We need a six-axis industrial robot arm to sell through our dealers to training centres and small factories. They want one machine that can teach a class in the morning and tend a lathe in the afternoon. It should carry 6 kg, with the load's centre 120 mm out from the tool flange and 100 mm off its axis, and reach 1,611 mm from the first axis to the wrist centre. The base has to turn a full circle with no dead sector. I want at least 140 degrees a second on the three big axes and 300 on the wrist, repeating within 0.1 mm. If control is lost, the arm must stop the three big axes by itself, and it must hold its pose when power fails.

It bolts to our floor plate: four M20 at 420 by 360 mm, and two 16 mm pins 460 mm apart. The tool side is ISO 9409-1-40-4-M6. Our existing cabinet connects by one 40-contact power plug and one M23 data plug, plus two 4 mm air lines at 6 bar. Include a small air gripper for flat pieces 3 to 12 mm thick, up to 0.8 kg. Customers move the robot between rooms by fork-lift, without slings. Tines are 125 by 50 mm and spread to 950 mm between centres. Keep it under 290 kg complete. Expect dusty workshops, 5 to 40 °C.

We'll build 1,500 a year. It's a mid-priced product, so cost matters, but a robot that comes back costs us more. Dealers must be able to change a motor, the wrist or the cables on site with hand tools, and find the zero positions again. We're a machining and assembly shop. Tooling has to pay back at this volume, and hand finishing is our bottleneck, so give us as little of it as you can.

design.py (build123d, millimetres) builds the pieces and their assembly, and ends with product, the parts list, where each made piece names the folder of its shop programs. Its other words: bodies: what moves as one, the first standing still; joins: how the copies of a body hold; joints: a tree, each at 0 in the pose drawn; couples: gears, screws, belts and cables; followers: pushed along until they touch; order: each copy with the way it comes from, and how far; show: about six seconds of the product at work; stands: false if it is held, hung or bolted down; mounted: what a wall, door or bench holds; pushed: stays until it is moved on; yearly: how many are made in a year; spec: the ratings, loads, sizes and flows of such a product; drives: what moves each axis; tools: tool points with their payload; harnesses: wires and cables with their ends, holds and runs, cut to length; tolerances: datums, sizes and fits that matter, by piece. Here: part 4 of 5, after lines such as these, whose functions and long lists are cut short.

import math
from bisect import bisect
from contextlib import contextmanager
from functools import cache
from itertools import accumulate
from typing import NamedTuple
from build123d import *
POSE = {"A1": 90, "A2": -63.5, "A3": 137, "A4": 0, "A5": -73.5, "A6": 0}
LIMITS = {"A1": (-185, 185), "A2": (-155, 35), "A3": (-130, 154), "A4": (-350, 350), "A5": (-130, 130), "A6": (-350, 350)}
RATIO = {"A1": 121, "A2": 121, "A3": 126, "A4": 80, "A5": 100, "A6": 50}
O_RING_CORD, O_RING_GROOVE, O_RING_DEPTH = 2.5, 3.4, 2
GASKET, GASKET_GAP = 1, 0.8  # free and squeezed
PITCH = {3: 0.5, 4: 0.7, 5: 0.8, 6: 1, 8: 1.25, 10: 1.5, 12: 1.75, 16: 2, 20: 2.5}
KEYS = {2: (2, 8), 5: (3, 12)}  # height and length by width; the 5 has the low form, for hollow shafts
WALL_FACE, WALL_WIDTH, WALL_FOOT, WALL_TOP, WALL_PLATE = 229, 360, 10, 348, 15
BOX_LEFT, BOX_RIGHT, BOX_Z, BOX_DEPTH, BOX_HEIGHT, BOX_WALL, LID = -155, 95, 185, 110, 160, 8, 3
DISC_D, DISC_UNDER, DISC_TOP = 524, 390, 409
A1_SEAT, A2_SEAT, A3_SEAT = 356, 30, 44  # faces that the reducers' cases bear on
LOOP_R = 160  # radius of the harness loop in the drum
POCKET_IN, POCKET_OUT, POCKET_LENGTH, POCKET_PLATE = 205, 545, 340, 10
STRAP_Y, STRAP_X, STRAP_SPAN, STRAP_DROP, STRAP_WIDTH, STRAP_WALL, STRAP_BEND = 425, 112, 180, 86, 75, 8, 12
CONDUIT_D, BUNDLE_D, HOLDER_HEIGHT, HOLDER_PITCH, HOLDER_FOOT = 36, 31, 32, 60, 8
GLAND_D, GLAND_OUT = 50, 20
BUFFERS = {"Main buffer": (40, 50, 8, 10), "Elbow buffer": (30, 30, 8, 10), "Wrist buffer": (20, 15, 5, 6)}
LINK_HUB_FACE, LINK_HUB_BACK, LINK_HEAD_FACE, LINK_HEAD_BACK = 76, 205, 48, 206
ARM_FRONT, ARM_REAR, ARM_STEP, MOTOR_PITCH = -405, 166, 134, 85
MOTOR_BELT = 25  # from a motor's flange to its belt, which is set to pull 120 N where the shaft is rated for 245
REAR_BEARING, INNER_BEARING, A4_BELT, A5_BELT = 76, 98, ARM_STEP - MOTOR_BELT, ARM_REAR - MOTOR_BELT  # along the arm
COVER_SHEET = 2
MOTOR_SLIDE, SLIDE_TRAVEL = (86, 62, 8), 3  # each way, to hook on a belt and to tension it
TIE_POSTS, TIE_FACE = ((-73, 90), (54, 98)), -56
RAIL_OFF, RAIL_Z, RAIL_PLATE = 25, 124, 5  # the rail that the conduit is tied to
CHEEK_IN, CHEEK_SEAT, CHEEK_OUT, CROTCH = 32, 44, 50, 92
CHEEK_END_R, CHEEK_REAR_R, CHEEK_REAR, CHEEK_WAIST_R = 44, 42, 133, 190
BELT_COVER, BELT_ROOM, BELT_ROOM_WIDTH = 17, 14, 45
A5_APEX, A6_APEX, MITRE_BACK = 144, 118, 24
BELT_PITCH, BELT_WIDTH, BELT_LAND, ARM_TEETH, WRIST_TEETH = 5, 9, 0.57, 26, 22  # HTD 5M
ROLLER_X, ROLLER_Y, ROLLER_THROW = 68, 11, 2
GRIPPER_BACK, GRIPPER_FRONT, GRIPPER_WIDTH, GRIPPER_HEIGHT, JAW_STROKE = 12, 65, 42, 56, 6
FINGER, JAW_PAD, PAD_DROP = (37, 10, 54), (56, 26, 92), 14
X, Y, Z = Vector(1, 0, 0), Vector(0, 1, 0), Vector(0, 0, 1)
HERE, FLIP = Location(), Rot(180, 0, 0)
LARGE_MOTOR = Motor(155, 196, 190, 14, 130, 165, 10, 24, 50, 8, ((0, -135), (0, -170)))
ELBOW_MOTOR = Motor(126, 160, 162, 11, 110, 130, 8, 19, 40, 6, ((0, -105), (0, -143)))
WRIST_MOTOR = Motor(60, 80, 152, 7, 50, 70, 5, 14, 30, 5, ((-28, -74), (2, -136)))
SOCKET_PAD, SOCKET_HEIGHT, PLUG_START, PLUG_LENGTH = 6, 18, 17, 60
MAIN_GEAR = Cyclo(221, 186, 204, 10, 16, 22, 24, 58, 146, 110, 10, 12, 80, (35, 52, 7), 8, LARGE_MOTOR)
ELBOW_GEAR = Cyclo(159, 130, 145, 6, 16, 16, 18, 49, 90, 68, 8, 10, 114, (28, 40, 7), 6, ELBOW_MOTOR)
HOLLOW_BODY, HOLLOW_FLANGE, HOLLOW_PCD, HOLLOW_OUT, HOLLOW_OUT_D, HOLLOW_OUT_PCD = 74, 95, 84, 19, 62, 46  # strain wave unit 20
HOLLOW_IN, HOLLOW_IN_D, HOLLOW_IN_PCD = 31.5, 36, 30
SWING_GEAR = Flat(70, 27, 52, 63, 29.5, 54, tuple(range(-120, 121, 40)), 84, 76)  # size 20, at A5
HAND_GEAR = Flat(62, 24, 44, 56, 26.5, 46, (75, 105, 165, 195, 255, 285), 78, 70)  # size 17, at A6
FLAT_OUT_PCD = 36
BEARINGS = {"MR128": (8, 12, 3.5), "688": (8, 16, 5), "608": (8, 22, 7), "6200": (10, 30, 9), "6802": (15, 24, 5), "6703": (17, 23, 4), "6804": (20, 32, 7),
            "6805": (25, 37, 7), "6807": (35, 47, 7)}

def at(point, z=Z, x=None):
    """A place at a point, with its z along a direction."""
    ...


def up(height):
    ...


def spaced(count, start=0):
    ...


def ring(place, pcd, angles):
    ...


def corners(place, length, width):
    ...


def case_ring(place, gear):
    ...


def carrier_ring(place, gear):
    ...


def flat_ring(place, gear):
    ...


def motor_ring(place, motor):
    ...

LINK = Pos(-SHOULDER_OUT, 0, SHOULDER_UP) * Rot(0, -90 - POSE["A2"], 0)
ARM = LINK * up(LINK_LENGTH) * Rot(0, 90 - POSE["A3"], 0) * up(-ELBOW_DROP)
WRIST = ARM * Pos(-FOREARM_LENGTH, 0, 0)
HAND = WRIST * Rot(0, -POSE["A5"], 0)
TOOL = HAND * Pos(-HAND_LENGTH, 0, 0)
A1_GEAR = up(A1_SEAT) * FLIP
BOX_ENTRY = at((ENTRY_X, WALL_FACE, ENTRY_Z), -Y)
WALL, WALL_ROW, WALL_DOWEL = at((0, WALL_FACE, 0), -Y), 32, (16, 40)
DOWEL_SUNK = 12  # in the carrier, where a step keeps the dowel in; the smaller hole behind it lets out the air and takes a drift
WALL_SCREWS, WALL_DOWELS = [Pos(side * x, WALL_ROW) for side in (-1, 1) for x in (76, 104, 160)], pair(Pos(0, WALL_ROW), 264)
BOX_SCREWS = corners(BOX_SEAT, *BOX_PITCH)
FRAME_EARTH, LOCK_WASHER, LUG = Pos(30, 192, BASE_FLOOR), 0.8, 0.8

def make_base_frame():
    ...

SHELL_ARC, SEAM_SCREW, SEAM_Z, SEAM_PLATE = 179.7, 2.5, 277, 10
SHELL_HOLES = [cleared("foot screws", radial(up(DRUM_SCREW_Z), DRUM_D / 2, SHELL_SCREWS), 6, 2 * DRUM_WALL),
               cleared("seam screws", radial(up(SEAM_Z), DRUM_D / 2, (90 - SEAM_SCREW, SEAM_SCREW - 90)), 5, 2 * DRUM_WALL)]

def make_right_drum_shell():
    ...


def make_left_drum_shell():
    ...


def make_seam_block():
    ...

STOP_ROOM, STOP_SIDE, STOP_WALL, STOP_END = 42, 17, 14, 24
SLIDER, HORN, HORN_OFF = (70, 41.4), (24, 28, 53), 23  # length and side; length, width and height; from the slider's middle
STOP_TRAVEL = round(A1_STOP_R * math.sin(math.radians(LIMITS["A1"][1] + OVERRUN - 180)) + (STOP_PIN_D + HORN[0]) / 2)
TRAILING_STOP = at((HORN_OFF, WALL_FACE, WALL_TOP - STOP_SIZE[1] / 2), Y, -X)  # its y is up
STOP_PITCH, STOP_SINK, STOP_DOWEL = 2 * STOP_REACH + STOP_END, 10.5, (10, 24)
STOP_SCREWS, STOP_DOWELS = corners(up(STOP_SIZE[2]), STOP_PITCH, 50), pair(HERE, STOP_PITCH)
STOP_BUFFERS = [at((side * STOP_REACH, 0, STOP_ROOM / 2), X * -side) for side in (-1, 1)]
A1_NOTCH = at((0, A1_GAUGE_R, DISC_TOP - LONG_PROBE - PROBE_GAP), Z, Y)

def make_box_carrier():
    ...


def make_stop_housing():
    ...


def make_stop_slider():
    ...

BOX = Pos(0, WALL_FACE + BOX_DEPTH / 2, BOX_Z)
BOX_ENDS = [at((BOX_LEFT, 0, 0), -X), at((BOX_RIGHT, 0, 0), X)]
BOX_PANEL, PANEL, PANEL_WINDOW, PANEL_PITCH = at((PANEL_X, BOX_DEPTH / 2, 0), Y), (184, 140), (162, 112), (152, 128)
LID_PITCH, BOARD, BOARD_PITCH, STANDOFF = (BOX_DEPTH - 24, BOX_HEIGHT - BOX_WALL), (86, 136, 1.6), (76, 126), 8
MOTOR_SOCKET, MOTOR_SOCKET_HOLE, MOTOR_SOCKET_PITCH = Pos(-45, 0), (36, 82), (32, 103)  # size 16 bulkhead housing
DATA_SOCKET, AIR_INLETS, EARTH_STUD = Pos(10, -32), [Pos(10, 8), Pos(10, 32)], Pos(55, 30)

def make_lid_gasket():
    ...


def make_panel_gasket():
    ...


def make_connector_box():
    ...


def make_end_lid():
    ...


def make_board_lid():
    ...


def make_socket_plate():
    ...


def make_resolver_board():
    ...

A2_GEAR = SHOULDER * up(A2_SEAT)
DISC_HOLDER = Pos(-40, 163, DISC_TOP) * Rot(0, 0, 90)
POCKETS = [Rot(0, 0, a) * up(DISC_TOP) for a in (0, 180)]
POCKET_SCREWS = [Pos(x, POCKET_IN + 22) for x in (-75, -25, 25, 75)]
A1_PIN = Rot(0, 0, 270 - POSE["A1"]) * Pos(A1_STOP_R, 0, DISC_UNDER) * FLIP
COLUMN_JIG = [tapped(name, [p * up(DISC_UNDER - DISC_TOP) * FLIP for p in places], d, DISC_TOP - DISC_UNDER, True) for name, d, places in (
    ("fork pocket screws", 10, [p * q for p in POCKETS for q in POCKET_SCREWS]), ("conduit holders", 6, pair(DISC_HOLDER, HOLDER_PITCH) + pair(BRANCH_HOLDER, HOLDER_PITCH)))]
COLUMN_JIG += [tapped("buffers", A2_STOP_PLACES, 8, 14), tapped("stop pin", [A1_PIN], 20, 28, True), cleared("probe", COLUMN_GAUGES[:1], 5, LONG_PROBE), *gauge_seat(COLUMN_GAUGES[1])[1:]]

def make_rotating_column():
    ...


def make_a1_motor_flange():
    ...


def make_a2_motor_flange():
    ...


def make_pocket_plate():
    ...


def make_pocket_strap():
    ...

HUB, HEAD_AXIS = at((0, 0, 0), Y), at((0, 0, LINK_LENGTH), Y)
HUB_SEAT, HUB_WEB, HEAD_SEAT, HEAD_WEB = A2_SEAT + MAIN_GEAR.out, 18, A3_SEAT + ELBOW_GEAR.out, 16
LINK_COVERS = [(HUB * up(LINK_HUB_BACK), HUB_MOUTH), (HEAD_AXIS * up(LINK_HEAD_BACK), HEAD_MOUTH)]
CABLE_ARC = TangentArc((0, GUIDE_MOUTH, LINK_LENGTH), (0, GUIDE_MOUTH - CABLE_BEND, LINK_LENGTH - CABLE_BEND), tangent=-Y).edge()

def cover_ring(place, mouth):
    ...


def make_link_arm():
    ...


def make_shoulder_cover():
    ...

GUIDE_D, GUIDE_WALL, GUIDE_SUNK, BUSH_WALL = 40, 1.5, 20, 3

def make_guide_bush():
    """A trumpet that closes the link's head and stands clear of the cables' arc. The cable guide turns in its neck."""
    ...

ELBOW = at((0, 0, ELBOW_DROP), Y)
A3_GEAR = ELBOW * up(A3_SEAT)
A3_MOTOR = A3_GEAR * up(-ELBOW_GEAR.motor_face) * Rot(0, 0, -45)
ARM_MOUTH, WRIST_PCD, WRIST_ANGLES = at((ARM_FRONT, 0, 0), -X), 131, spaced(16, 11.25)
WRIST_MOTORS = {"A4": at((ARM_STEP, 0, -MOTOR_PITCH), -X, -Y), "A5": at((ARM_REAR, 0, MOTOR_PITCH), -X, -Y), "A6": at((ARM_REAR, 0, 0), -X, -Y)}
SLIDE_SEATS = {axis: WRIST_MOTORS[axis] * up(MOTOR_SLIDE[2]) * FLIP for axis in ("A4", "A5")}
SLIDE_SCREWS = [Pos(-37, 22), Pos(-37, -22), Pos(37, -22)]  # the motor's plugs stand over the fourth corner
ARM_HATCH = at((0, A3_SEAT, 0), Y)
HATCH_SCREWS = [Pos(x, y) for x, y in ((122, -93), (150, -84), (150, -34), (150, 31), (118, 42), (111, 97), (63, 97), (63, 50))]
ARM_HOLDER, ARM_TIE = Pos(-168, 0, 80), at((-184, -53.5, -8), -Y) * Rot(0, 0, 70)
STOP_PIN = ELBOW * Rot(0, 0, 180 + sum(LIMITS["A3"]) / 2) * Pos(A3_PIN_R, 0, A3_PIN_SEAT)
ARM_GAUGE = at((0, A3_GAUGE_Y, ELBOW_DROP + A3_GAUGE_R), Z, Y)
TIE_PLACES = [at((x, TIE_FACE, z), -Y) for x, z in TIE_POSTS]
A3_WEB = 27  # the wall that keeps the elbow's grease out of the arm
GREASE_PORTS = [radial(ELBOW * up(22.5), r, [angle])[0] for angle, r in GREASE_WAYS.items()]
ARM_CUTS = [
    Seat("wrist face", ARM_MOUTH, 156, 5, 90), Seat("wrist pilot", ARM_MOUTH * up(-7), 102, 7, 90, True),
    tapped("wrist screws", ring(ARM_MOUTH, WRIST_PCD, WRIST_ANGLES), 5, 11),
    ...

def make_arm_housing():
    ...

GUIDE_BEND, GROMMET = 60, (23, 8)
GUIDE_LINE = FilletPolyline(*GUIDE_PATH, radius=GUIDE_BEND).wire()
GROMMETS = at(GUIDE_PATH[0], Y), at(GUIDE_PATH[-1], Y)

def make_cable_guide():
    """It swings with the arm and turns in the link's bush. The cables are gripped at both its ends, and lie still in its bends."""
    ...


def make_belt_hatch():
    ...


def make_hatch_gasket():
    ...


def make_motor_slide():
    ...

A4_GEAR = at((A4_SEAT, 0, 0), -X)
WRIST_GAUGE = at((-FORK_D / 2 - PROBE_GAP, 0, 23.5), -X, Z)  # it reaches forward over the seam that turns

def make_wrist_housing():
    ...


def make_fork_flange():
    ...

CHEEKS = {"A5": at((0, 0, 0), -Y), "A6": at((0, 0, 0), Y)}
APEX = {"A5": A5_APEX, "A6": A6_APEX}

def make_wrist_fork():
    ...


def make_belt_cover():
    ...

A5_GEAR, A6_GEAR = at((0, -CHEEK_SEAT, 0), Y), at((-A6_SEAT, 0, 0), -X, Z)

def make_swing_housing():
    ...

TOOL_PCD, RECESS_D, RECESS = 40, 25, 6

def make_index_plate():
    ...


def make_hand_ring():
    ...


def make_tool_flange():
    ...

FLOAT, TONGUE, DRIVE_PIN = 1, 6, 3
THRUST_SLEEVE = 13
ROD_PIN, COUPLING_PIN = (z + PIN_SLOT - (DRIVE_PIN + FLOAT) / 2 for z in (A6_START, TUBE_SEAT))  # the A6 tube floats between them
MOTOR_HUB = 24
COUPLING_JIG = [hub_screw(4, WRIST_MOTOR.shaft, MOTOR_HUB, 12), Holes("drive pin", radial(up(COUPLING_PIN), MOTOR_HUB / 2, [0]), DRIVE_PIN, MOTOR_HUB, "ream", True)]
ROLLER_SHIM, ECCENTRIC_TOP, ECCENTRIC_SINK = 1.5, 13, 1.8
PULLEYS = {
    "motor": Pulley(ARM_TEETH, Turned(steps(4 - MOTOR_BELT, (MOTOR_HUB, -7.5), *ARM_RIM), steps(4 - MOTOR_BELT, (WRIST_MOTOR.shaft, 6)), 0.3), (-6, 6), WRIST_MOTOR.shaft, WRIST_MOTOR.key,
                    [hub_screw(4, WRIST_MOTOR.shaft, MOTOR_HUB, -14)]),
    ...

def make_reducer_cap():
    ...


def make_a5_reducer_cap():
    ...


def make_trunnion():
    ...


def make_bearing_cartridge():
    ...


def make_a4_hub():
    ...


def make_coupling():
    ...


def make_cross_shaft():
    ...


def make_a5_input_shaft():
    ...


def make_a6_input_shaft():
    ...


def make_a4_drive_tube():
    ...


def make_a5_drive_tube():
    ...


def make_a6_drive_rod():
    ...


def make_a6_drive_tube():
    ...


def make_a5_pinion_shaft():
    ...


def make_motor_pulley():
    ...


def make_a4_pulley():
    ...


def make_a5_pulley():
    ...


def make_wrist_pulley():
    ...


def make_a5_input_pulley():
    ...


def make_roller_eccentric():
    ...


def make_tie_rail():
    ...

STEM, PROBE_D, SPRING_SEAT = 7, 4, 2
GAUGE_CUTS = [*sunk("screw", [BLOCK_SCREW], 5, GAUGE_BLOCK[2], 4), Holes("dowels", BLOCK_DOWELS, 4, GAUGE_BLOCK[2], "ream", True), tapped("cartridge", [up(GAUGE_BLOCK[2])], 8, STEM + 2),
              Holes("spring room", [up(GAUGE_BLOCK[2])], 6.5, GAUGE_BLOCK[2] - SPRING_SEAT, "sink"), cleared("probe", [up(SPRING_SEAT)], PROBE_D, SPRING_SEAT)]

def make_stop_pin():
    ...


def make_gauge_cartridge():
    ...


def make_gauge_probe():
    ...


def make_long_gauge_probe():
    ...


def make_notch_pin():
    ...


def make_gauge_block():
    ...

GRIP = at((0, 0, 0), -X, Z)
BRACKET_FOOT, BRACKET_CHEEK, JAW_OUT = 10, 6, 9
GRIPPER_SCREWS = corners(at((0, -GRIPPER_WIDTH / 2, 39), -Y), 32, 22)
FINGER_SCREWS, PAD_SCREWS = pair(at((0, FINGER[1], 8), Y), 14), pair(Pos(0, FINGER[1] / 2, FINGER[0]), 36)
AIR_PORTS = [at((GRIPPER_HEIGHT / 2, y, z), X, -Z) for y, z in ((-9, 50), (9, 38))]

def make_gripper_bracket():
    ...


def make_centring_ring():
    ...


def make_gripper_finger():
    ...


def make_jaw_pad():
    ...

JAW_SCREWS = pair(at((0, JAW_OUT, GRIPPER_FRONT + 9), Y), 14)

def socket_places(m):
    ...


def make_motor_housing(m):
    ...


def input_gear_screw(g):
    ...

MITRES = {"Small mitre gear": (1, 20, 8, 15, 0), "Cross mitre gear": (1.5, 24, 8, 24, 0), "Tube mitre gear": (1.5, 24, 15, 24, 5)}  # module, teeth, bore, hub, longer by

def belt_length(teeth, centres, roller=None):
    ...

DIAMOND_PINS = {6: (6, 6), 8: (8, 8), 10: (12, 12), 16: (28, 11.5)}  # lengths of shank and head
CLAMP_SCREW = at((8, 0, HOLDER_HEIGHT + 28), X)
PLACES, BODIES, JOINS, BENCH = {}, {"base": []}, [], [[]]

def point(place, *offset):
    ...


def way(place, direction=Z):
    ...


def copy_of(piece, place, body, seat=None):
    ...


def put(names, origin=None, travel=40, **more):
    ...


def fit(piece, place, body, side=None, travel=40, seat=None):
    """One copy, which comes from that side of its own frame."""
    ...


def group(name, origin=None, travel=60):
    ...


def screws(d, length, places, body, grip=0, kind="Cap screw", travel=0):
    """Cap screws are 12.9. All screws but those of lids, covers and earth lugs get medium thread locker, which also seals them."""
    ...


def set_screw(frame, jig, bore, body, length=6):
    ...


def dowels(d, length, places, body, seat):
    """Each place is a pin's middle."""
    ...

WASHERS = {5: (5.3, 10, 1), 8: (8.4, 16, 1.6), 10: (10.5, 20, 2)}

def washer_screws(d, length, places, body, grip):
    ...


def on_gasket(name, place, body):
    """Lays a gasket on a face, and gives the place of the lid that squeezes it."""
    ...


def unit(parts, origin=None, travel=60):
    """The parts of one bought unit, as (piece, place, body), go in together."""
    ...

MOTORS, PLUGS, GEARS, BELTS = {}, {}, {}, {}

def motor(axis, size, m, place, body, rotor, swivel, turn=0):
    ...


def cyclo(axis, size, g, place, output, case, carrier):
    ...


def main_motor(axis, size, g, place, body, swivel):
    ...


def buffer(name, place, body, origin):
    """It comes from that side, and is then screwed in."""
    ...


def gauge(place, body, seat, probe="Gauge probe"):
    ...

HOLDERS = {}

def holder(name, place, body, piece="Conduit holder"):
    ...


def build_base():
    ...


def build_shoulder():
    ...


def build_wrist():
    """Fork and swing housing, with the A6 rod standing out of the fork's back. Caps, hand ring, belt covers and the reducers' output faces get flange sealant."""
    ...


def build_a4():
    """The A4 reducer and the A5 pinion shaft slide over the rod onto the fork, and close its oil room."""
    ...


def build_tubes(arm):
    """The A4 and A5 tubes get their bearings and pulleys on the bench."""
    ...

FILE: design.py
def build_arm():
    along, a3 = WRIST * at((0, 0, 0), X), ARM * A3_GEAR
    arm = fit("Arm housing", ARM, "arm")
    with group("drive tubes", way(along), 590):
        build_tubes(arm)
    with group("wrist", way(along, -Z), 70):
        build_wrist()
        build_a4()
    for place in ring(ARM * ARM_MOUTH * up(10), WRIST_PCD, WRIST_ANGLES):
        put([copy_of("Cap screw M5x20", place, "arm")], path=[way(place, Z * 22), way(place, X * 30)])
    gauge(WRIST * A4_GEAR * WRIST_GAUGE, "arm", "Wrist housing-1")
    for axis, belt in (("A4", A4_BELT), ("A5", A5_BELT)):
        place, seat = ARM * WRIST_MOTORS[axis], ARM * SLIDE_SEATS[axis]
        loop = copy_of("Arm belt", ARM * at((belt, 0, 0), X, Z if axis == "A5" else -Z), "arm")
        put([loop], in_place="threaded")  # hung on the tube's pulley through the hatch; the motor enters it slid inward, and is then slid out to tension it
        with group(axis + " motor", way(along), 70):
            motor(axis, "Wrist", WRIST_MOTOR, place, "arm", axis + " rotor", (0, 0))
            BELTS[axis + " rotor"] = [fit("Motor pulley", place * up(MOTOR_BELT), axis + " rotor", Z, 35), axis + " pulley-1", loop]
            set_screw(place * up(MOTOR_BELT), PULLEYS["motor"].jig, WRIST_MOTOR.shaft, axis + " rotor", 4)
            fit("Motor slide", seat, "arm", -Z, 50)
            screws(5, 12, motor_ring(place * FLIP, WRIST_MOTOR), "arm", WRIST_MOTOR.flange, travel=200)
        washer_screws(5, 20, [seat * p for p in SLIDE_SCREWS], "arm", MOTOR_SLIDE[2])
    place = ARM * WRIST_MOTORS["A6"]
    fit("A6 drive tube", along, "A6 rod", Z, 540)
    with group("A6 motor", way(along), 70):
        motor("A6", "Wrist", WRIST_MOTOR, place, "arm", "A6 rod", (0, 0))
        dowels(DRIVE_PIN, MOTOR_HUB, [place * at((0, 0, COUPLING_PIN), X)], "A6 rod", fit("Coupling", place, "A6 rod", Z, 35))
        set_screw(place, COUPLING_JIG, WRIST_MOTOR.shaft, "A6 rod", 4)
    screws(5, 16, motor_ring(place * FLIP, WRIST_MOTOR), "arm", WRIST_MOTOR.flange, travel=200)
    hatch = on_gasket("Hatch gasket", ARM * ARM_HATCH, "arm")
    fit("Belt hatch", hatch, "arm", Z, 20)
    screws(4, 8, [hatch * p for p in HATCH_SCREWS], "arm", COVER_SHEET, "Button screw")
    fit("Elbow shaft seal", ARM * ELBOW * up(A3_WEB - 1) * FLIP, "arm", -Z, 40, arm)
    cyclo("A3", "Elbow", ELBOW_GEAR, a3, LINK * HEAD_AXIS * up(A3_SEAT), "arm", "link")
    screws(6, 30, case_ring(a3, ELBOW_GEAR), "arm", ELBOW_GEAR.flange)
    main_motor("A3", "Elbow", ELBOW_GEAR, ARM * A3_MOTOR, "arm", (-90, -90))
    for place in GREASE_PORTS:
        fit("Grease plug", ARM * place * up(-1.5), "arm", Z, 12)
    fit("Stop pin", ARM * STOP_PIN, "arm", Z, 30)
    put([copy_of("Rail spacer", ARM * place, "arm") for place in TIE_PLACES], [0, -1, 0])
    fit("Tie rail", ARM * at((0, TIE_FACE - RAIL_OFF, 0), -Y), "arm", Y)
    screws(6, 40, [ARM * place for place in TIE_PLACES], "arm", RAIL_OFF + RAIL_PLATE)
    holder("arm", ARM * ARM_HOLDER, "arm", "Guide clamp")


def build_elbow():
    with group("arm", [0, -1, 0], 90):
        build_arm()
    washer_screws(8, 30, carrier_ring(LINK * HEAD_AXIS * up(HEAD_SEAT), ELBOW_GEAR), "link", HEAD_WEB)
    gauge(ARM * ARM_GAUGE, "arm", "Arm housing-1")
    shoulder, elbow = (LINK * place for place, _ in LINK_COVERS)
    with group("shoulder cover", [0, 1, 0], 30):
        fit("Shoulder cover", shoulder, "link")
        fit("Conduit gland", shoulder * up(COVER_SHEET), "link", Z, 20)
        fit("Lock nut M50", shoulder * FLIP, "link", Z, 20)
    fit("Guide bush", elbow, "link", Z, 30)
    for (place, mouth), grip in zip(LINK_COVERS, (COVER_SHEET, BUSH_WALL)):
        screws(5, 10, cover_ring(LINK * place, mouth), "link", grip, "Button screw")
    holder("disc", DISC_HOLDER, "column")
    with group("cable guide", [0, 1, 0], 300):
        guide = fit("Cable guide", ARM, "arm")
        for place in GROMMETS:
            fit("Grommet", ARM * place, "arm", -Z, 15, guide)
    screws(4, 16, [ARM * ARM_HOLDER * CLAMP_SCREW], "arm")
    JOINS.append([guide, HOLDERS.pop("arm")[0], "clamp"])


PANEL_FACE, BOARD_PLACE = BOX * BOX_PANEL * up(GASKET_GAP + LID), BOX * BOX_ENDS[0] * up(GASKET_GAP + LID - STANDOFF) * FLIP


def build_box():
    fit("Lock washer", FRAME_EARTH, "base", Z, 20)
    dowels(*WALL_DOWEL, [WALL * WALL_DOWELS[0] * up(WALL_PLATE - DOWEL_SUNK + WALL_DOWEL[1] / 2) * FLIP], "base", "Base frame-1")
    fit(f"Diamond pin {WALL_DOWEL[0]}", WALL * WALL_DOWELS[1] * up(WALL_PLATE) * FLIP, "base", Z, WALL_DOWEL[1], "Base frame-1")
    with group("box carrier", [0, 1, 0]):
        carrier = fit("Box carrier", WALL, "base")
        fit("Notch pin", A1_NOTCH, "base", Z, 10, carrier)
        dowels(*STOP_DOWEL, [TRAILING_STOP * STOP_DOWELS[0]], "base", carrier)
        fit(f"Diamond pin {STOP_DOWEL[0]}", TRAILING_STOP * STOP_DOWELS[1], "base", Z, STOP_DOWEL[1], carrier)
        with group("trailing stop", [0, 1, 0], 20):
            fit("Stop housing", TRAILING_STOP, "base")
            for place in STOP_BUFFERS:
                buffer("Main buffer", TRAILING_STOP * place, "base", -Y)
            fit("Stop slider", TRAILING_STOP * up((STOP_ROOM - SLIDER[1]) / 2), "A1 stop", -Z, 50)  # greased
        screws(10, 60, [TRAILING_STOP * p for p in STOP_SCREWS], "base", -STOP_SINK)
    screws(16, 40, [WALL * p * FLIP for p in WALL_SCREWS], "base")
    with group("box", [0, 1, 0]):
        fit("Connector box", BOX, "base")
        fit("Cable gland", BOX_ENTRY, "base", Z, 20)
        fit("Lock nut M50", BOX_ENTRY * up(-BOX_WALL) * FLIP, "base", Z, 20)
    screws(8, 20, BOX_SCREWS, "base", BOX_WALL)


def close_panel():
    """The plate is wired in front of the box, and the service loops are stowed as it goes on."""
    panel = on_gasket("Panel gasket", BOX * BOX_PANEL, "base")
    with group("socket plate", [0, 1, 0]):
        fit("Socket plate", panel, "base")
        fit("Motor socket", PANEL_FACE * MOTOR_SOCKET, "base", Z)
        fixing = corners(PANEL_FACE * MOTOR_SOCKET, *MOTOR_SOCKET_PITCH)
        screws(4, 12, fixing, "base", 4)
        put([copy_of("Nut M4", p * up(-LID) * FLIP, "base") for p in fixing], [0, -1, 0], 25)
        for piece, nut, place in (("Data socket", "Lock nut M20", DATA_SOCKET), *[("Air inlet", "Lock nut M12", p) for p in AIR_INLETS]):
            fit(piece, PANEL_FACE * place, "base", Z, 25)
            fit(nut, PANEL_FACE * place * up(-LID) * FLIP, "base", Z, 25)
        fit("Earth stud", PANEL_FACE * EARTH_STUD, "base", Z, 25)
        fit("Lock washer", PANEL_FACE * EARTH_STUD * up(-LID) * FLIP, "base", Z, 25)
        fit("Nut M8", PANEL_FACE * EARTH_STUD * up(-LID - LOCK_WASHER) * FLIP, "base", Z, 25)
    screws(4, 10, corners(PANEL_FACE, *PANEL_PITCH), "base", 0, "Button screw")


EARTH_LUG = PANEL_FACE * EARTH_STUD * up(-LID - LOCK_WASHER - 6.8) * FLIP


def close_base():
    """What goes on once the cable set is in, and comes off to change it."""
    fit("Nut M8", EARTH_LUG * up(LUG), "base", Z, 12)
    lids = [on_gasket("Lid gasket", BOX * end, "base") for end in BOX_ENDS]
    with group("board lid", [-1, 0, 0]):
        lid = fit("Board lid", lids[0], "base")
        put([copy_of("Standoff", p, "base", lid) for p in corners(BOARD_PLACE * up(-STANDOFF), *BOARD_PITCH)], [-1, 0, 0], 15)
        fit("Resolver board", BOARD_PLACE, "base", Z, 20)
        screws(3, 6, corners(BOARD_PLACE, *BOARD_PITCH), "base", BOARD[2], "Button screw")
    fit("End lid", lids[1], "base", Z, 20)
    for place in lids:
        screws(4, 10, corners(place, *LID_PITCH), "base", LID, "Button screw")
    foot, seam = (holes.places for holes in SHELL_HOLES)
    left = Rot(0, 0, 180)
    with group("right shell", [1, 0, 0], 260):
        fit("Right drum shell", HERE, "base")
        for turn, place in zip((HERE, left), seam):
            fit("Seam block", turn * up(SEAM_Z - SEAM_PLATE / 2), "base", -Y, 20)
            screws(5, 10, [place], "base", 0, "Button screw")
    fit("Left drum shell", left, "base", X, 260)
    for d, length, places in ((5, 10, [left * p for p in seam]), (6, 12, foot + [left * p for p in foot])):
        for place in places:
            screws(d, length, [place], "base", 0, "Button screw")
    fit("Stop pin", A1_PIN, "column", Z, 30)


def build_pockets():
    for k, place in enumerate(POCKETS, 1):
        with group(f"fork pocket {k}", way(place, Y), 120):
            plate = fit("Pocket plate", place, "column")
            for x in (-STRAP_X, STRAP_X):
                JOINS.append([fit("Pocket strap", place * Pos(x, STRAP_Y, -STRAP_DROP) * Rot(0, 0, 90), "column", -Z, 20), plate, "weld"])  # MAG fillet welds
        screws(10, 25, [place * p for p in POCKET_SCREWS], "column", POCKET_PLATE)


TIE_MOUNT = WRIST * CHEEKS["A5"] * Pos(CHEEK_REAR, 6, CHEEK_OUT + BELT_COVER)


def build_gripper():
    grip = TOOL * GRIP
    JOINS.append([fit("Tie mount", TIE_MOUNT, "fork", Z, 20), "Belt cover-1", "glue"])
    JOINS.append([fit("Tie mount", ARM * ARM_TIE, "arm", Z, 20), "Arm housing-1", "glue"])
    fit("Centring ring", grip, "flange", Z, 20)
    dowels(6, 12, [grip * Pos(TOOL_PCD / 2, 0)], "flange", "Tool flange-1")
    fit("Gripper bracket", grip, "flange", Z, 20)
    screws(6, 12, ring(grip, TOOL_PCD, spaced(4, 45)), "flange", 3.5)
    jaws = {"far jaw": grip, "near jaw": grip * Rot(0, 0, 180)}
    unit([("Gripper body", grip, "flange"), *[("Gripper jaw", place, body) for body, place in jaws.items()]], way(grip, Y))
    screws(5, 12, [grip * p for p in GRIPPER_SCREWS], "flange", BRACKET_CHEEK)
    put([copy_of("Air elbow", grip * p, "flange") for p in AIR_PORTS], way(grip, X), 10)
    for body, place in jaws.items():
        finger = place * Pos(0, JAW_OUT, GRIPPER_FRONT + 1)
        fit("Gripper finger", finger, body, Y, 20)
        screws(4, 12, [finger * p for p in FINGER_SCREWS], body, -4.5)
        pad = Location((finger * Pos(0, FINGER[1] / 2, FINGER[0])).position, grip.orientation)
        fit("Jaw pad", pad * Pos(-PAD_DROP, 0), body, Z, 20)
        screws(5, 25, [finger * p for p in PAD_SCREWS], body, 16)


A6_MESH = -POSE["A5"]  # the swing housing's mitre gear has rolled round the pivot's by this much
for build in (build_base, build_shoulder, build_elbow, build_box, build_pockets, build_gripper):
    build()
PLUG_NAMES = {axis: [fit("Motor plug", place, body, Z, 14) for place, body in plugs] for axis, plugs in PLUGS.items()}
EARTH_SCREW, = screws(8, 12, [FRAME_EARTH], "base", LOCK_WASHER + LUG)
close_panel()
close_base()


# ================================================================ Cable set
# The cabinet, with the six drives, the brake output and the stop circuit that cuts them, is a unit of its own; the cables end at the connector box.
# Rail or signal             source                         load                                     way
# 3 x 400 V, 6 A (18 peak)   drives 1 and 2                 motors A1 and A2                         motor socket pins 1 to 12, a 6 x 1.5 cable each
# 3 x 400 V, 3.7 A (11)      drive 3                        motor A3                                 pins 13 to 18, 6 x 0.75
# 3 x 400 V, 1.4 A (4.2)     drives 4 to 6                  motors A4 to A6                          pins 19 to 36, 6 x 0.5 each
# 24 V, 0.3 to 0.8 A each    brake output, off at any stop  six spring-applied brakes                two cores of each motor cable
# 24 V, 0.1 A, and RS-422    cabinet's logic supply         resolver board, fused at 0.5 A           data socket to J1
# 8 kHz, 2 V, 12 mA each     resolver board J2 to J7        six resolvers and winding sensors        a screened 8 x 0.14 cable each
# Protective earth           cabinet                        base frame, box, and each motor          pins 39 and 40, and a core of each motor cable
# Air, 6 bar                 5/2 valve in the cell          gripper, open and shut                   two 4 mm hoses from the air inlets
POWER = {"A1": (1.5, 6, 0.8), "A2": (1.5, 6, 0.8), "A3": (0.75, 3.7, 0.6), "A4": (0.5, 1.4, 0.3), "A5": (0.5, 1.4, 0.3), "A6": (0.5, 1.4, 0.3)}  # mm2, motor and brake amps


def lead(frame, *points):
    return [point(frame, *p) for p in points]


def in_drum(*points, r=LOOP_R):
    return [point(Rot(0, 0, angle), r, 0, z) for angle, z in points]


def spot(frame, place, along, **more):
    return {"at": point(frame, *place), "along": way(frame, Vector(along).normalized()), **more}


def end(on, by, place, **more):
    return {"on": on, "by": by, "at": point(place), "out": way(place), **more}


ENDS = {"motors": end("Socket plate-1", "heavy-duty 40", PANEL_FACE * MOTOR_SOCKET * up(-18) * FLIP, drawn="Motor socket-1", amps=16, row=[0, 0, 1], fitted_in_place=True),
        "data": end("Socket plate-1", "M23 12", PANEL_FACE * DATA_SOCKET * up(-12) * FLIP, drawn="Data socket-1"),
        "earth": {"on": "Earth stud-1", "by": "ring M8", "at": point(EARTH_LUG), "out": [0, 0, 1], "row": [0, -1, 0]},
        "frame": {"on": EARTH_SCREW, "after": EARTH_SCREW, "by": "ring M8", "at": point(FRAME_EARTH, 0, 0, LOCK_WASHER), "out": [0.8, -0.6, 0], "row": [0, 0, 1]},
        "cores": {"by": "strip", **spot(BOX_ENTRY, (0, 0, -30), -Z)}, "board": {"board": "Resolver board-1", "ref": "J1"}}
WIRES = [["PE", f"motors.{pin}", lug, "2.5 mm2 green-yellow"] for pin, lug in ((39, "frame.1"), (40, "earth.1"))]
CABLES = [{"kind": "6x0.25 screened twisted-pair cable", "from": "data", "to": "board", "cores": [
    [net, str(pin), str(pin), colour, 0.1 if pin < 3 else 0.03]
    for pin, (net, colour) in enumerate(zip(("+24V", "GND", "TXP", "TXN", "RXP", "RXN", "SCREEN"), ("brown", "white", "green", "yellow", "grey", "pink", "drain")), 1)]}]
for k, (axis, (mm2, amps, brake)) in enumerate(POWER.items(), 1):
    ENDS[axis + " board"] = {"board": "Resolver board-1", "ref": f"J{k + 1}", "keyed": "axis number on the sleeve, and the lead's length"}
    for kind, pins, plug, (place, _) in zip(("power", "resolver"), (6, 12), PLUG_NAMES[axis], PLUGS[axis]):
        ENDS[f"{axis} {kind}"] = end(MOTORS[axis][0], f"M23 {pins}", place * up(PLUG_LENGTH), drawn=plug, keyed="axis number on the sleeve")
    cores = [[net, str(6 * k - 6 + pin), str(pin), colour, load] for pin, (net, colour, load) in
             enumerate(((f"U{k}", "black", amps), (f"V{k}", "brown", amps), ("PE", "green-yellow", 0), (f"BRAKE{k}+", "red", brake), (f"BRAKE{k}-", "blue", brake), (f"W{k}", "grey", amps)), 1)]
    WIRES += [[net, f"motors.{pin}", f"cores.{pin}", f"{mm2} mm2 {colour} flex 600 V", load] for net, pin, _, colour, load in cores]
    CABLES += [{"kind": f"6x{mm2} screened robot cable 600 V", "from": "cores", "to": axis + " power", "cores": cores},
               {"kind": "8x0.14 screened twisted-pair robot cable", "from": axis + " board", "to": axis + " resolver", "cores": [
                   [net, str(pin), str(far), colour, 0.012] for pin, (net, far, colour) in
                   enumerate((("EXCP", 10, "white"), ("EXCN", 7, "brown"), (f"SINN{k}", 12, "yellow"), (f"SINP{k}", 11, "green"), (f"COSP{k}", 1, "grey"), (f"COSN{k}", 2, "pink"),
                              (f"TEMP{k}", 8, "red"), ("GND", 9, "blue"), ("SCREEN", 3, "drain")), 1)]}]
for k, (inlet, port) in enumerate(zip(AIR_INLETS, AIR_PORTS), 1):
    ENDS[f"air {k}"] = end(f"Air inlet-{k}", "fitting", PANEL_FACE * inlet * up(-16) * FLIP)
    ENDS[f"grip {k}"] = end(f"Air elbow-{k}", "fitting", TOOL * GRIP * port * at((17, 0, 16), X))
    CABLES.append({"kind": "black PU hose", "d": 4, "from": f"air {k}", "to": f"grip {k}"})
HOLDS = {**{name: spot(place, (0, 0, HOLDER_HEIGHT), Y, by=copy) for name, (copy, place) in HOLDERS.items()},
         "resolvers": spot(HERE, (-56, 292, 165), (1, -0.8, 0)), "box": spot(BOX_ENTRY, (0, 0, 10), Z, by="Cable gland-1"),
         "split": spot(Rot(0, 0, -8), (LOOP_R, 0, DISC_UNDER - HOLDER_HEIGHT), Y),
         "shoulder": spot(LINK * HUB, (0, 0, LINK_HUB_BACK + 16), Z, by="Conduit gland-1"),
         "elbow": spot(ARM * GROMMETS[0], (0, 0, GROMMET[1] / 2), Z, by="Grommet-1"),
         "arm": spot(ARM * ARM_HOLDER, (0, -12, HOLDER_HEIGHT), Y, by="Guide clamp-1"),
         "A2 fan": spot(HERE, (-85, -190, 578), (-1, -0.2, 0.25)),
         **{name: spot(ARM, (x, TIE_FACE - RAIL_OFF - RAIL_PLATE - CONDUIT_D / 2 - 0.2, RAIL_Z), X, tie="Tie rail-1") for name, x in (("front tie", -56), ("rear tie", 36))},
         **{name: spot(place, (0, 0, 8.5), X, tie=f"Tie mount-{k}") for k, (name, place) in enumerate((("wrist", TIE_MOUNT), ("forearm", ARM * ARM_TIE)), 1)}}
RUNS = [["data", 235, [-10, 260, 222], [-70, 260, 232], "board"], ["motors", 150, "earth"], ["box", 200, [10, 160, 135], [62, 160, 100], "frame"],
        *[[axis + " board", length, "resolvers"] for axis, length in zip(POWER, (100, 95, 90, 92, 95, 105))], ["resolvers", 88, "box"],
        # Service loops let the socket plate come 150 out of the box and turn over, to pin or release its contacts; the data lead unplugs at the board.
        ["box", 40, "cores"], {"via": ["cores", 330, [10, 285, 140], [60, 280, 140], [76, 270, 185], [55, 262, 228], [0, 262, 228], [-42, 280, 200], "motors"], "cover": "braid"},
        *[["box", 320, [0, 285, 140], [45, 285, 122], [80, 268, z], [50, 252, z + 35], [12, 280, z + 15], f"air {k}"] for k, z in ((1, 170), (2, 150))],
        # A loop that rolls round the base's neck takes up A1.
        {"via": ["box", 185, *in_drum((76, 150), r=146), "base", 1040, *in_drum((0, 135), (-45, 120), (-90, 115), (-140, 122), (-186, 162), (-205, 240), (-186, 322), (-145, 356), (-105, 360), r=136),
                 "under", 146, *in_drum((-30, 358)), "split"], "cover": "braid"},
        {"via": ["split", 346, *in_drum((25, 366), (45, 400), (65, 436)), "disc", 510, [-140, 215, 460], [-205, 300, 545], [-245, 300, 645], "shoulder"], "cover": "conduit 27"},

        # A3 twists only the 0.82 m that hang free in the link, 175 degrees a metre each way where the thickest cable bears 250; they are laid untwisted with A3 at mid-range.
        {"via": ["shoulder", 820, *lead(LINK, (0, 168, 20), (0, 145, 90), (0, 172, 230), (0, 180, 400), *(CABLE_ARC @ (k / 8) for k in range(8, 0, -1))), "elbow"], "cover": "sleeve"},
        {"via": ["elbow", 578, *lead(ARM, *(GUIDE_LINE @ (k / 16) for k in range(1, 16))), "arm"], "cover": "sleeve", "in": "Cable guide-1"},
        {"via": ["arm", 169, *lead(ARM, (-130, -80, 118)), "front tie", 93, "rear tie"], "cover": "conduit 27"},
        {"via": ["split", 606, *in_drum((20, 372), (29, 425), (20, 485)), [172, 0, 506], [155, -60, 472], "branch"], "cover": "conduit 23"},
        {"via": ["branch", 276, [55, -160, 450], [0, -170, 485], [-30, -178, 540], "A2 fan"], "cover": "conduit 18"},
        ["branch", 250, [60, -172, 480], [85, -150, 560], "A1 power"], ["branch", 270, [65, -170, 500], [90, -145, 590], "A1 resolver"], ["A2 fan", 100, "A2 power"], ["A2 fan", 110, "A2 resolver"],
        *[["rear tie", length, *lead(ARM, *points), name] for name, length, points in (
            ("A3 power", 360, [(130, -90, 105), (185, -90, 45), (180, -140, 0)]), ("A3 resolver", 340, [(120, -110, 100), (165, -135, 40), (155, -190, 10)]),
            ("A4 power", 355, [(115, -105, 70), (95, -95, -20), (75, -70, -80)]), ("A4 resolver", 325, [(125, -112, 75), (138, -95, -40)]), ("A5 power", 166, []), ("A5 resolver", 204, []),
            ("A6 power", 248, [(108, -90, 80), (112, -70, 10)]), ("A6 resolver", 252, [(130, -92, 90), (165, -80, 25)]))],
        # The gripper's hoses go on outside, with a loop for A4 and one for A5 and A6; both are let out for the whole range
        {"via": ["arm", 158, *lead(ARM, (-168, -58, 90), (-172, -66, 30)), "forearm", 760, *lead(ARM, (-215, -70, -130), (-290, -85, -205), (-370, -100, -170), (-464, -95, -30)), "wrist"], "cover": "bonded"},
        *[["wrist", 570, *lead(ARM, (-580, -90, -30), (-600, -110, -90), (-650, -125, -60), (-664, -110, 20), (-660, -60, 100)), f"grip {k}"] for k in (1, 2)]]
# The set comes with its motor plugs on. It is drawn in from the arm downward, its crimped contacts first; these snap into the motor socket, and are released to change it.
# The motor cables' screens end all round in the box's gland, and their cores go on without jackets; the other screens end by their drain wires on the board.
HARNESSES = [{"name": "Cable set", "after": "Motor plug-12", "ends": ENDS, "holds": HOLDS, "runs": RUNS, "cables": CABLES, "wires": WIRES}]

# ================================================================ Pieces, joints and drives
ORANGE, BLACK, MOTOR_BLACK = "#e8701e paint", "#2a2a2e paint", "#303036 paint"
CAST, ALLOY, SHEET, C45 = "aluminium A356", "aluminium 6061-T6", "mild steel S235", "steel C45"
MADE = [("cast iron", ORANGE, ["Base frame"]),
        (CAST, ORANGE, ["Rotating column", "A1 motor flange", "A2 motor flange", "Link arm", "Arm housing", "Wrist housing", "Wrist fork", "Belt cover", "Swing housing"]),
        (ALLOY, ORANGE, ["Fork flange", "Hand ring"]),
        ("aluminium 5052-H32", ORANGE, ["Shoulder cover", "Belt hatch"]),
        ("aluminium 5052-H32", "#55565e paint", ["Board lid", "End lid", "Socket plate"]),
        ("aluminium 6063-T6", BLACK, ["Connector box"]),
        ("steel DC01", BLACK, ["Right drum shell", "Left drum shell"]),
        (SHEET, ORANGE, ["Motor slide"]),
        (SHEET, BLACK, ["Cable guide", "Tie rail", "Seam block", "Pocket plate", "Pocket strap"]),
        ("structural steel S355", BLACK, ["Box carrier"]),
        (ALLOY, "aluminium", ["Reducer cap", "A5 reducer cap", "Trunnion", "Bearing cartridge", "Wrist pulley", "A5 input pulley", "Gauge block", "Index plate",
                              "Gripper bracket", "Gripper finger", "Centring ring"]),
        (C45, "blackened steel", ["A4 hub", "Coupling", "Cross shaft", "A5 input shaft", "A6 input shaft", "A4 drive tube", "A5 drive tube", "A6 drive tube",
                                  "A5 pinion shaft", "A6 drive rod", "Motor pulley", "A4 pulley", "A5 pulley"]),
        ("aluminium 7075-T6", "black anodised aluminium", ["Stop housing"]),
        ("alloy steel 42CrMo4", "blackened steel", ["Tool flange", "Stop pin", "Stop slider"]),
        ("stainless steel 303", "stainless steel", ["Gauge probe", "Long gauge probe", "Notch pin"]),
        ("rubber NBR", "black rubber", ["Lid gasket", "Panel gasket", "Hatch gasket"]),
        ("acetal (POM)", "black plastic", ["Guide bush"]),
        ("free-cutting steel 11SMnPb30", "zinc steel", ["Gauge cartridge", "Roller eccentric"]),
        ("acetal (POM)", "#dedcc4 plastic", ["Jaw pad"]),
        ("FR4", "green", ["Resolver board"])]
PIECES = {name: {"folder": name.lower().replace(" ", "_"), "material": material, "finish": finish} for material, finish, names in MADE for name in names}


def threads(places, d, depth, pitch=None, male=False):
    return [{"male": male, "d": d, "pitch": pitch or PITCH[d], "from": point(p), "to": point(p, 0, 0, -depth)} for p in places]


def bought(name, what, material, finish, grams, tapped_with=None, **more):
    PIECES[name] = {"bought": what, "material": material, "finish": finish, "grams": grams, **({"threads": tapped_with} if tapped_with else {}), **more}


for name, d, start, length in (("Stop pin", 20, -3.8, 21.2), ("Gauge cartridge", 8, -2.3, STEM - 2.3)):
    PIECES[name]["threads"] = threads([up(start)], d, length, male=True)
for name, cuts in (("Arm housing", ARM_CUTS), ("Rotating column", COLUMN_JIG), ("Gauge block", GAUGE_CUTS)):
    PIECES[name]["threads"] = [t for f in cuts if f.name in ("stop pin", "cartridge", "rail screws") for t in threads(f.places, f.d, f.depth)]
for size, m, rating, grams in (("Large", LARGE_MOTOR, "3 kW, 9 N m, 3150 rpm, 6 A", 13500), ("Elbow", ELBOW_MOTOR, "1.5 kW, 4.5 N m, 3300 rpm, 3.7 A", 7600),
                               ("Wrist", WRIST_MOTOR, "0.4 kW, 0.64 N m, 6100 rpm, 1.4 A", 1900)):
    what = f"AC servo motor {m.side} mm, 600 V DC link, {rating}, with 24 V holding brake, resolver, and a thermistor for overload protection"
    for part, material, finish, share in (("housing", "aluminium", MOTOR_BLACK, 0.33), ("stator", "steel", "copper", 0.355), ("rotor", "steel", "bright steel", 0.175),
                                          ("brake", "steel", "blackened steel", 0.1), ("resolver", "steel", "grey steel", 0.014), ("bearing", "steel", "bright steel", 0.013)):
        bought(f"{size} motor {part}", what, material, finish, round(grams * share), threads(socket_places(m), 16, 6, 1) if part == "housing" else None)
for size, g, rating, grams in (("Main", MAIN_GEAR, "121 to 1, 1225 N m", 14800), ("Elbow", ELBOW_GEAR, "126 to 1, 412 N m", 5800)):
    what = f"cycloidal reducer {g.flange_d} mm, {rating}, with main bearings and input gear"
    holes = {"carrier": threads(carrier_ring(up(g.out), g), g.out_screw, 2 * g.out_screw) + threads([up(g.out)] * (g == MAIN_GEAR), 10, 12, 1),
             "input gear": threads(input_gear_screw(g)[0].places, 4, (g.seal[0] - g.motor.shaft) / 2)}
    for part, finish, share in (("case", "grey steel", 0.32), ("carrier", "bright steel", 0.35), ("input gear", "bright steel", 0.02), ("bearing", "bright steel", 0.03),
                                ("seal", "black rubber", 0.0015), ("disc", "blackened steel", 0.09), ("crank", "bright steel", 0.009), ("planet", "grey steel", 0.007)):
        bought(f"{size} reducer {part}", what, "rubber NBR" if part == "seal" else "alloy steel", finish, round(grams * share), holes.get(part))
PIECES |= {name: {"bought": f"ORING {name.split()[-1]}x{O_RING_CORD}", "material": "rubber NBR"} for name in PLACES if name.startswith("O ring")}
HOLLOW = "strain wave reducer, hollow unit 20 with tapped flange, 80 to 1, 34 N m, bore 21"
bought("Hollow reducer housing", HOLLOW, "alloy steel", "grey steel", 760, threads(ring(FLIP, HOLLOW_PCD, spaced(12)), 4, 8))
bought("Hollow reducer output", HOLLOW, "alloy steel", "bright steel", 380, threads(ring(up(HOLLOW_OUT), HOLLOW_OUT_PCD, spaced(8)), 4, 9))
bought("Hollow wave generator", HOLLOW, "alloy steel", "bright steel", 190, threads(ring(up(-HOLLOW_IN) * FLIP, HOLLOW_IN_PCD, spaced(6, 30)), 3, 5))
for size, g, rating, grams in (("Swing", SWING_GEAR, "20, 100 to 1, 28 N m", 650), ("Flat", HAND_GEAR, "17, 50 to 1, 11 N m", 460)):
    what = "strain wave reducer, flat unit " + rating
    bought(size + " reducer housing", what, "alloy steel", "grey steel", round(0.5 * grams), threads(flat_ring(FLIP, g), 3, 7))
    bought(size + " reducer output", what, "alloy steel", "bright steel", round(0.38 * grams), threads(ring(up(g.out), FLAT_OUT_PCD, g.out_angles), 4, 8))
    bought(size + " wave generator", what, "alloy steel", "bright steel", round(0.12 * grams))
# Ground zerol teeth bear the 11 m/s of the A5 pair, and their thrust always points away from the apex, onto a shoulder.
for name, (module, teeth, bore, *_) in MITRES.items():
    bought(name, f"mitre gear module {module}, {teeth} teeth, zerol, case-hardened and ground, from a matched pair, bore {bore} with keyway", "alloy steel", "blackened steel", 18 if module == 1 else 50)
for name, *run in (("Arm belt", ARM_TEETH, MOTOR_PITCH), *((axis + " wrist belt", WRIST_TEETH, APEX[axis], (ROLLER_X, ROLLER_Y)) for axis in APEX)):
    bought(name, f"timing belt round-tooth 5 mm, 9 wide, endless, {belt_length(*run)} long", "rubber", "black rubber", 11, flexible=True)
for size in BEARINGS:
    for part in ("inner", "outer"):
        PIECES[f"Bearing {size} {part} ring"] = {"bought": f"BEARING {size}"}
for size, grams in (("6807", (10, 20)), ("6703", (1.5, 2.7)), ("MR128", (0.4, 0.7))):
    for part, weight in zip(("inner", "outer"), grams):
        bought(f"Bearing {size} {part} ring", "thin section ball bearing {} x {} x {}, sealed".format(*BEARINGS[size]), "bearing steel", "bright steel", weight)
GRIPPER = "parallel gripper, double-acting air cylinder, 6 mm a jaw, 140 N at 6 bar"
bought("Gripper body", GRIPPER, "aluminium", "aluminium", 330, threads(GRIPPER_SCREWS + AIR_PORTS, 5, 7))
bought("Gripper jaw", GRIPPER, "steel", "bright steel", 50, threads(JAW_SCREWS, 4, 8))
bought("Air elbow", "push-in elbow with throttle M5, 4 mm tube", "brass", "nickel", 9, threads([HERE], 5, 4, male=True))
bought("Air inlet", "push-in bulkhead fitting M12x1, 4 mm tube", "brass", "nickel", 14, threads([HERE], 12, 16, 1, True))
bought("Angled socket", "M23 angled socket, swivelling", "zinc", MOTOR_BLACK, 70, threads([HERE], 16, 5, 1, True) + threads([at((PLUG_START + 11, 0, SOCKET_HEIGHT), X)], 23, 11, 1, True))
bought("Motor plug", "M23 cable plug, screened", "brass", "nickel", 110, threads([FLIP], 23, 11, 1))
bought("Data socket", "M23 panel socket, 12 pins, M20x1.5", "brass", "nickel", 55, threads([HERE], 20, 12, 1.5, True))
bought("Motor socket", "heavy-duty bulkhead socket size 16, 40 crimp contacts, 16 A, 500 V", "aluminium", "grey paint", 260)
bought("Lock nut M20", "lock nut M20x1.5", "brass", "nickel", 6, threads([FLIP], 20, 4, 1.5))
bought("Lock nut M12", "lock nut M12x1", "brass", "nickel", 3, threads([FLIP], 12, 4, 1))
bought("Oil plug", "screw plug DIN908 M10x1, magnetic, with sealing ring", "steel", "zinc steel", 8, threads([HERE], 10, 8, 1, True))
bought("Conduit holder", f"conduit holder for {CONDUIT_D} mm corrugated conduit, hinged", "PA6", "black plastic", 35)
bought("Guide clamp", f"hinged aluminium pipe clamp for {GUIDE_D} mm tube, with earthing teeth", "aluminium", "black paint", 85, threads([CLAMP_SCREW * up(-9)], 4, 7))
bought("Bundle holder", f"cable holder for {BUNDLE_D} mm, hinged, with a rubber insert", "PA6", "black plastic", 35)
bought("Conduit gland", f"split gland M50x1.5 for {CONDUIT_D} mm corrugated conduit", "PA6", "black plastic", 30, threads([HERE], GLAND_D, 9, 1.5, True))
bought("Cable gland", "EMC cable gland M50x1.5, IP68, with a split sealing insert for the cable set", "brass", "nickel", 190, threads([HERE], GLAND_D, 15, 1.5, True))
bought("Lock nut M50", "lock nut M50x1.5, with earthing teeth", "brass", "nickel", 55, threads([FLIP], GLAND_D, 6, 1.5))
bought("Grommet", "slit cable grommet 37 x 23.5 x 8", "rubber EPDM", "black rubber", 4)
bought("Tie mount", "self-adhesive cable tie mount 19 x 19", "PA6", "white plastic", 0.8)
for name, soft, steel in (("Main buffer", 71, 33), ("Elbow buffer", 24, 14), ("Wrist buffer", 5.3, 3.1)):
    what = "stop buffer {} x {}, polyurethane 90 Shore A, bonded on a steel plate with stud M{}x{}".format(*BUFFERS[name])
    bought(name, what, "TPU", "black plastic", soft)
    bought(name + " stud", what, "steel", "zinc steel", steel, threads([HERE], *BUFFERS[name][2:], male=True))
bought("Grease plug", "taper screw plug DIN906 M8x1", "steel", "zinc steel", 2.5, threads([HERE], 8, 8, 1, True))
bought("Taper oil plug", "taper screw plug DIN906 M10x1, magnetic", "steel", "blackened steel", 4, threads([HERE], 10, 8, 1, True))
bought("Blanking plug", "blanking screw M10 x 8", "PA6", "black plastic", 1.1, threads([HERE], 10, 8, male=True))
bought("Probe spring", "compression spring 0.4 x 5.6 x 12, 6 coils", "stainless steel", "stainless steel", 0.1)
bought("Circlip", "external circlip DIN 471 15 x 1", "spring steel", "blackened steel", 0.7, flexible=True)
bought("Thrust sleeve", f"spacer sleeve 8 x 10 x {THRUST_SLEEVE}, ground to length", "steel", "bright steel", 2.8)
bought("Bearing shim", "bearing shim ring 13.5 x 15.8 x 1", "steel", "bright steel", 0.4)
bought("Roller shim", f"shim ring DIN 988 10 x 16 x {ROLLER_SHIM}", "steel", "bright steel", 1.4)
bought("Elbow shaft seal", "rotary shaft seal 28 x 40 x 7, type A, nbr", "rubber NBR", "black rubber", 8)
bought("Input shaft seal", "rotary shaft seal 35 x 52 x 7, type A, nbr", "rubber NBR", "black rubber", 17.9)
bought("Pinion shaft seal", "rotary shaft seal 17 x 28 x 6, nbr", "rubber NBR", "black rubber", 4)
bought("Cross shaft seal", "rotary shaft seal 10 x 14 x 3, nbr", "rubber NBR", "black rubber", 0.5)
bought("Rod seal", "rotary shaft seal 8 x 12 x 3, nbr", "rubber NBR", "black rubber", 0.4)
bought("Trunnion seal", "rotary shaft seal 40 x 47 x 4, nbr", "rubber NBR", "black rubber", 3)
bought("Flange seal", "rotary shaft seal 50 x 58 x 4, nbr", "rubber NBR", "black rubber", 5)
bought("Rail spacer", f"spacer sleeve 12 x 6.4 x {RAIL_OFF}", "aluminium", "black paint", 5.5)
for width, (height, length) in KEYS.items():
    bought(f"Key {width}x{height}", f"parallel key DIN 6885 A {width} x {height} x {length}", "steel", "bright steel", round(0.0075 * width * height * length, 2))
for d, grams in ((8, 1.8), (10, 3.6)):
    bought(f"Washer M{d}", "hardened washer {} x {} x {}, 380 HV".format(*WASHERS[d]), "steel", "blackened steel", grams)
bought("Lock washer", "serrated lock washer DIN 6798 A 8.4, for earthing", "steel", "zinc steel", 0.7)
bought("Standoff", f"clinch standoff M3 x {STANDOFF}, for a 4.2 hole", "steel", "zinc steel", 0.45, threads([up(STANDOFF)], 3, STANDOFF))
PIECES |= {"Earth stud": {"bought": "ISO4762 M8x20"}, "Washer M5": {"bought": "ISO7089 M5"}, **{f"Nut M{d}": {"bought": f"ISO4032 M{d}"} for d in (4, 8)},
           **{name: {"bought": "ISO2338 " + name.split()[-1]} for name in PLACES if name.startswith("Dowel")},
           **{name: {"bought": {"Cap": "ISO4762 ", "Button": "ISO7380 ", "Set": "ISO4026 "}[name.split()[0]] + name.split()[-1]} for name in PLACES if " screw M" in name}}
for d, length in (WALL_DOWEL, STOP_DOWEL):
    bought(f"Dowel {d}x{length}", f"dowel pin ISO 8734 {d} m6 x {length}, hardened", "alloy steel", "bright steel", round(0.0061 * d * d * length))
for d, lengths in DIAMOND_PINS.items():
    bought(f"Diamond pin {d}", f"diamond locating pin {d} x {sum(lengths)}, straight, shank m6, head g6, hardened", "alloy steel", "bright steel", round(0.005 * d * d * sum(lengths), 1))


def hinge(name, on, place, axis=Z, moves=None):
    joint = {"name": name, "type": "hinge", "on": on, "moves": moves or name, "at": point(place), "axis": way(place, axis)}
    return joint | ({"range": [end - POSE[name] for end in LIMITS[name]]} if name in LIMITS else {})


# Buffers stand just beyond the ranges of A1, A2, A3 and A5; A4 and A6 turn without end, and the controller alone limits them.
JOINTS = [hinge("A1", "base", A1_GEAR, moves="column"), hinge("A2", "column", A2_GEAR, -Z, "link"), hinge("A3", "link", ARM * A3_GEAR, -Z, "arm"),
          hinge("A4", "arm", WRIST * A4_GEAR, moves="fork"), hinge("A5", "fork", WRIST, -Y, "swing"), hinge("A6", "swing", HAND * A6_GEAR, moves="flange"),
          hinge("A1 rotor", "column", A1_GEAR), hinge("A2 rotor", "column", A2_GEAR, -Z), hinge("A3 rotor", "arm", ARM * A3_GEAR, -Z),
          hinge("A4 tube", "arm", WRIST * A4_GEAR), hinge("A4 rotor", "arm", ARM * WRIST_MOTORS["A4"]),
          hinge("A5 wave", "fork", WRIST * A5_GEAR, -Z), hinge("A5 cross", "fork", WRIST * Pos(A5_APEX, 0), -Y), hinge("A5 tube", "fork", WRIST * Pos(A5_APEX, 0), X),
          hinge("A5 rotor", "arm", ARM * WRIST_MOTORS["A5"], -Z),
          hinge("A6 wave", "swing", HAND, -X), hinge("A6 pivot", "swing", WRIST, Y), hinge("A6 cross", "fork", WRIST * Pos(A6_APEX, 0), Y), hinge("A6 rod", "fork", WRIST * Pos(A6_APEX, 0), X),
          {"name": "A1 stop", "type": "slide", "on": "base", "moves": "A1 stop", "at": point(TRAILING_STOP), "axis": [1, 0, 0], "range": [-STOP_TRAVEL, STOP_TRAVEL]},
          *[{"name": jaw, "type": "slide", "on": "flange", "moves": jaw, "at": point(TOOL, -GRIPPER_FRONT, 0, 0), "axis": way(TOOL, side), "range": [0, JAW_STROKE]}
            for jaw, side in (("far jaw", Y), ("near jaw", -Y))]]
# Turning A4 also turns the A5 and A6 motors by its own angle, and A5 the A6 motor; the controller allows for that, and the couples leave it out
COUPLES = [*[{"follows": follower, "drive": axis, "ratio": sense * RATIO[axis], "between": [GEARS[axis][2], GEARS[axis][1]], "unit": True}
             for axis, follower, sense in (("A1", "A1 rotor", -1), ("A2", "A2 rotor", 1), ("A3", "A3 rotor", -1), ("A4", "A4 tube", -1), ("A5", "A5 wave", -1), ("A6", "A6 wave", -1))],
           *[{"follows": follower, "drive": drive, "between": BELTS[follower][:2], "belt": BELTS[follower][2]}
             for follower, drive in (("A4 rotor", "A4 tube"), ("A5 cross", "A5 wave"), ("A5 rotor", "A5 tube"), ("A6 cross", "A6 pivot"))],
           *[{"follows": follower, "drive": drive, "ratio": -1, "between": [GEARS[a], GEARS[b]]}
             for follower, drive, a, b in (("A5 tube", "A5 cross", "tube", "A5 cross"), ("A6 pivot", "A6 wave", "pivot", "nose"), ("A6 rod", "A6 cross", "rod", "A6 cross"))]]
DRIVES = [*[{"joint": axis, "by": [MOTORS[axis][2], MOTORS[axis][1]], "rated": rated, "peak": peak, "speed": speed, "brake": True, **more}
            for axis, rated, peak, speed, more in (("A1", 900, 2200, 156, {}), ("A2", 900, 2600, 156, {}), ("A3", 410, 1000, 156, {}), ("A4", 34, 74, 343, {}),
                                                   ("A5", 28, 57, 362, {"with": "A4"}), ("A6", 11, 23, 659, {"with": "A4"}))],
          *[{"joint": jaw, "by": ["Gripper body-1", f"Gripper jaw-{k}"], "rated": 70, "peak": 70, "speed": 100} for k, jaw in ((1, "far jaw"), (2, "near jaw"))]]


def copies(name, piece):
    return [place * piece for place in PLACES[name]]


def move(seconds, jaws=0, **axes):
    return {"move": {axis: axes.get(axis, 0) for axis in POSE} | {"far jaw": jaws, "near jaw": jaws}, "seconds": seconds}


if __name__ == "__main__":
    assembly = Compound(children=[
        *copies("Base frame", make_base_frame()),  # Base frame
        *copies("Rotating column", make_rotating_column()),  # Rotating column
        *copies("A1 motor flange", make_a1_motor_flange()),  # A1 motor flange
        *copies("A2 motor flange", make_a2_motor_flange()),  # A2 motor flange
        *copies("Link arm", make_link_arm()),  # Link arm
        *copies("Arm housing", make_arm_housing()),  # Arm housing
        *copies("Wrist housing", make_wrist_housing()),  # Wrist housing
        *copies("Wrist fork", make_wrist_fork()),  # Wrist fork
        *copies("Belt cover", make_belt_cover()),  # Belt cover
        *copies("Swing housing", make_swing_housing()),  # Swing housing
        *copies("Fork flange", make_fork_flange()),  # Fork flange
        *copies("Hand ring", make_hand_ring()),  # Hand ring
        *copies("Shoulder cover", make_shoulder_cover()),  # Shoulder cover
        *copies("Belt hatch", make_belt_hatch()),  # Belt hatch
        *copies("Board lid", make_board_lid()),  # Board lid
        *copies("End lid", make_end_lid()),  # End lid
        *copies("Socket plate", make_socket_plate()),  # Socket plate
        *copies("Connector box", make_connector_box()),  # Connector box
        *copies("Right drum shell", make_right_drum_shell()),  # Right drum shell
        *copies("Left drum shell", make_left_drum_shell()),  # Left drum shell
        *copies("Motor slide", make_motor_slide()),  # Motor slide
        *copies("Cable guide", make_cable_guide()),  # Cable guide
        *copies("Tie rail", make_tie_rail()),  # Tie rail
        *copies("Seam block", make_seam_block()),  # Seam block
        *copies("Box carrier", make_box_carrier()),  # Box carrier
        *copies("Pocket plate", make_pocket_plate()),  # Pocket plate
        *copies("Pocket strap", make_pocket_strap()),  # Pocket strap
        *copies("Reducer cap", make_reducer_cap()),  # Reducer cap
        *copies("A5 reducer cap", make_a5_reducer_cap()),  # A5 reducer cap
        *copies("Trunnion", make_trunnion()),  # Trunnion
        *copies("Bearing cartridge", make_bearing_cartridge()),  # Bearing cartridge
        *copies("Motor pulley", make_motor_pulley()),  # Motor pulley
        *copies("A4 pulley", make_a4_pulley()),  # A4 pulley
        *copies("A5 pulley", make_a5_pulley()),  # A5 pulley
        *copies("Wrist pulley", make_wrist_pulley()),  # Wrist pulley
        *copies("A5 input pulley", make_a5_input_pulley()),  # A5 input pulley
        *copies("Gauge block", make_gauge_block()),  # Gauge block
        *copies("Index plate", make_index_plate()),  # Index plate
        *copies("Gripper bracket", make_gripper_bracket()),  # Gripper bracket
        *copies("Gripper finger", make_gripper_finger()),  # Gripper finger
        *copies("Centring ring", make_centring_ring()),  # Centring ring
        *copies("A4 hub", make_a4_hub()),  # A4 hub
        *copies("Coupling", make_coupling()),  # Coupling
        *copies("Cross shaft", make_cross_shaft()),  # Cross shaft
        *copies("A5 input shaft", make_a5_input_shaft()),  # A5 input shaft
        *copies("A6 input shaft", make_a6_input_shaft()),  # A6 input shaft
        *copies("A4 drive tube", make_a4_drive_tube()),  # A4 drive tube
        *copies("A5 drive tube", make_a5_drive_tube()),  # A5 drive tube
        *copies("A6 drive tube", make_a6_drive_tube()),  # A6 drive tube
        *copies("A5 pinion shaft", make_a5_pinion_shaft()),  # A5 pinion shaft
        *copies("A6 drive rod", make_a6_drive_rod()),  # A6 drive rod
        *copies("Stop slider", make_stop_slider()),  # Stop slider
        *copies("Stop housing", make_stop_housing()),  # Stop housing
        *copies("Tool flange", make_tool_flange()),  # Tool flange
        *copies("Stop pin", make_stop_pin()),  # Stop pin
        *copies("Gauge probe", make_gauge_probe()),  # Gauge probe
        *copies("Long gauge probe", make_long_gauge_probe()),  # Long gauge probe
        *copies("Notch pin", make_notch_pin()),  # Notch pin
        *copies("Lid gasket", make_lid_gasket()),  # Lid gasket
        *copies("Panel gasket", make_panel_gasket()),  # Panel gasket
        *copies("Hatch gasket", make_hatch_gasket()),  # Hatch gasket
        *copies("Guide bush", make_guide_bush()),  # Guide bush
        *copies("Gauge cartridge", make_gauge_cartridge()),  # Gauge cartridge
        *copies("Roller eccentric", make_roller_eccentric()),  # Roller eccentric
        *copies("Jaw pad", make_jaw_pad()),  # Jaw pad
        *copies("Resolver board", make_resolver_board()),  # Resolver board
        *copies("Large motor housing", make_motor_housing(LARGE_MOTOR)),  # Large motor housing
